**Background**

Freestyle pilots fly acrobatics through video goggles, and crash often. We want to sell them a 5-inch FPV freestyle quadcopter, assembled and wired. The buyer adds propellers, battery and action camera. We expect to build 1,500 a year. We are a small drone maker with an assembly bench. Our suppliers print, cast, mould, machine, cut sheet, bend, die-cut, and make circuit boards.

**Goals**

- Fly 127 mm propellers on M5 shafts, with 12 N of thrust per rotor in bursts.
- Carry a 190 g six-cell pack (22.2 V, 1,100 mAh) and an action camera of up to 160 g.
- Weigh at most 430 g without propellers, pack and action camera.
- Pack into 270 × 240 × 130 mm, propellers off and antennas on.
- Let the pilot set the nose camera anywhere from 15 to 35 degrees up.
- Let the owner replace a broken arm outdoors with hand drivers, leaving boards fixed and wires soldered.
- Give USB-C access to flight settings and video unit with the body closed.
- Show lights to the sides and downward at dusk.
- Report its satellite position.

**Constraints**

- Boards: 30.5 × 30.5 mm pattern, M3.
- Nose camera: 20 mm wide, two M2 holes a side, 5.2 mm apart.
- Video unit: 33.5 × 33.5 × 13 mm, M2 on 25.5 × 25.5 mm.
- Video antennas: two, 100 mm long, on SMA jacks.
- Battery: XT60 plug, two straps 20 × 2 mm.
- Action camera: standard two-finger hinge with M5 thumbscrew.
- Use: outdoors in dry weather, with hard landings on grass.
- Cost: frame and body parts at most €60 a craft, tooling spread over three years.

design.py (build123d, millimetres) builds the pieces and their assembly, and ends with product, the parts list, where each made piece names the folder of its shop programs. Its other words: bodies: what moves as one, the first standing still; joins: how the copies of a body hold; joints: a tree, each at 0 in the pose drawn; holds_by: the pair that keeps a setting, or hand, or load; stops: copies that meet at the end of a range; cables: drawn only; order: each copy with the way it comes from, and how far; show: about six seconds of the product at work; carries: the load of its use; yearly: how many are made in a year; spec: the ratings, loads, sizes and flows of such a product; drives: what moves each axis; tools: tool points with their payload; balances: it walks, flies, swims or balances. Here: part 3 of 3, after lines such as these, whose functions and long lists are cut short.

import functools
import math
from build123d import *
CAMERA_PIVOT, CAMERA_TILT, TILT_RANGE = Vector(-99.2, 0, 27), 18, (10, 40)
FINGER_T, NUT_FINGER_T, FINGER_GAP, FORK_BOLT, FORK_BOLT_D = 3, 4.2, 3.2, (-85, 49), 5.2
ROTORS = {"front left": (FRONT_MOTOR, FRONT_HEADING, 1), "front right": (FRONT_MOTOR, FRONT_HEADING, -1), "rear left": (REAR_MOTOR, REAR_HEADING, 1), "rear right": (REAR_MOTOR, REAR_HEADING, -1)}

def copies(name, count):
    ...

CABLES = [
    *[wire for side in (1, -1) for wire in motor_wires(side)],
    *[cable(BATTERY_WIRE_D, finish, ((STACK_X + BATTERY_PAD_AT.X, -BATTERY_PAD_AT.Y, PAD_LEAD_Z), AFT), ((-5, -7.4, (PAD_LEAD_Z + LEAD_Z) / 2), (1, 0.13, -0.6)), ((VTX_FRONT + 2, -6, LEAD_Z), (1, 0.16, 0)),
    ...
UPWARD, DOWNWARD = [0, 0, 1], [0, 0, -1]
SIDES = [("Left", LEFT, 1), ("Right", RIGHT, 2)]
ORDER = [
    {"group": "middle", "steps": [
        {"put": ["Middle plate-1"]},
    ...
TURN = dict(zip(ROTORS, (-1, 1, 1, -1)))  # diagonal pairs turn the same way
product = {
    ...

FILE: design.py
    "joins": [
        *[[nut, "Middle plate-1", "press"] for nut in copies("Press nut", 10)],
        ["Fork nut-1", "Action camera mount-1", "glue"],  # the hexagon takes the torque; the glue keeps the nut in while the thumbscrew is out
        *[[f"{end} wire cover-{k}", f"{end} arm-{k}", "snap"] for end in ("Front", "Rear") for k in (1, 2)],
        *[[pad, "Deck-1", "glue"] for pad in copies("Battery pad", 2)],  # self-adhesive
        *[[piece, f"{name} side panel-1", "glue"] for name, _, _ in SIDES for piece in (f"{name} side lens-1", f"{name} diffuser-1")],
        ["Fibre block-1", "Light board-1", "glue"],
        ["Control receiver-1", "Middle plate-1", "glue"],  # both receivers stick on double-sided tape, and peel off
        ["Satellite receiver-1", "Satellite receiver bracket-1", "glue"],
        *[["Control antenna-1", bumper, "press"] for bumper in copies("Nose bumper", 2)],
        *[[f"Terminal sleeve-{k}", f"Battery plug pin-{k}", "glue"] for k in (1, 2)],
        *[[pin, "Battery plug-1", "press"] for pin in copies("Battery plug pin", 2)],  # as the plug is sold
        *[["Capacitor pad-1", piece, "glue"] for piece in ("Middle plate-1", "Capacitor-1")],
        ["Capacitor-1", "Speed controller board-1", "solder"],
    ],
    "drives": [{"joint": f"{name} rotor", "by": [f"Motor stator core-{k + 1}", f"Motor magnets-{k + 1}"], "rated": 0.07, "peak": 0.13, "speed": 30000 * 6} for k, name in enumerate(ROTORS)],  # 4.9 N mm an ampere
    "tools": [{"on": "Action camera mount-1", "at": [FORK_BOLT[0], 0, FORK_BOLT[1]], "payload_kg": 0.16}],
    "balances": True,  # it flies
    "carries": [{"on": copies("Battery pad", 2), "newtons": 15}],  # a 190 g pack at full thrust
    "cables": CABLES,
    "order": ORDER,
    "show": [
        {"move": {"camera tilt": TILT_RANGE[1] - CAMERA_TILT}, "seconds": 0.8},
        {"move": {"camera tilt": 0}, "seconds": 0.6},
        {"light": True, "seconds": 0.4},
        {"move": {f"{name} rotor": way * 360 for name, way in TURN.items()}, "seconds": 1.2},
        {"move": {f"{name} rotor": way * 3600 for name, way in TURN.items()}, "seconds": 3, "steady": True},
    ],
    "spec": {
        "grams": 370,
        "volts": 22.2,
        "watts": 370,  # the mean of a four-minute flight
        "use": "outdoor",
        "mates": [["Middle plate-1", "holes 30.5"], ["Motor shaft-1", "M5"]],
        "loads": [{"on": f"Motor base-{k + 1}", "newtons": 12, "way": UPWARD} for k in range(4)],  # a 127 mm three-blade propeller at 30,000 rpm
    },
}
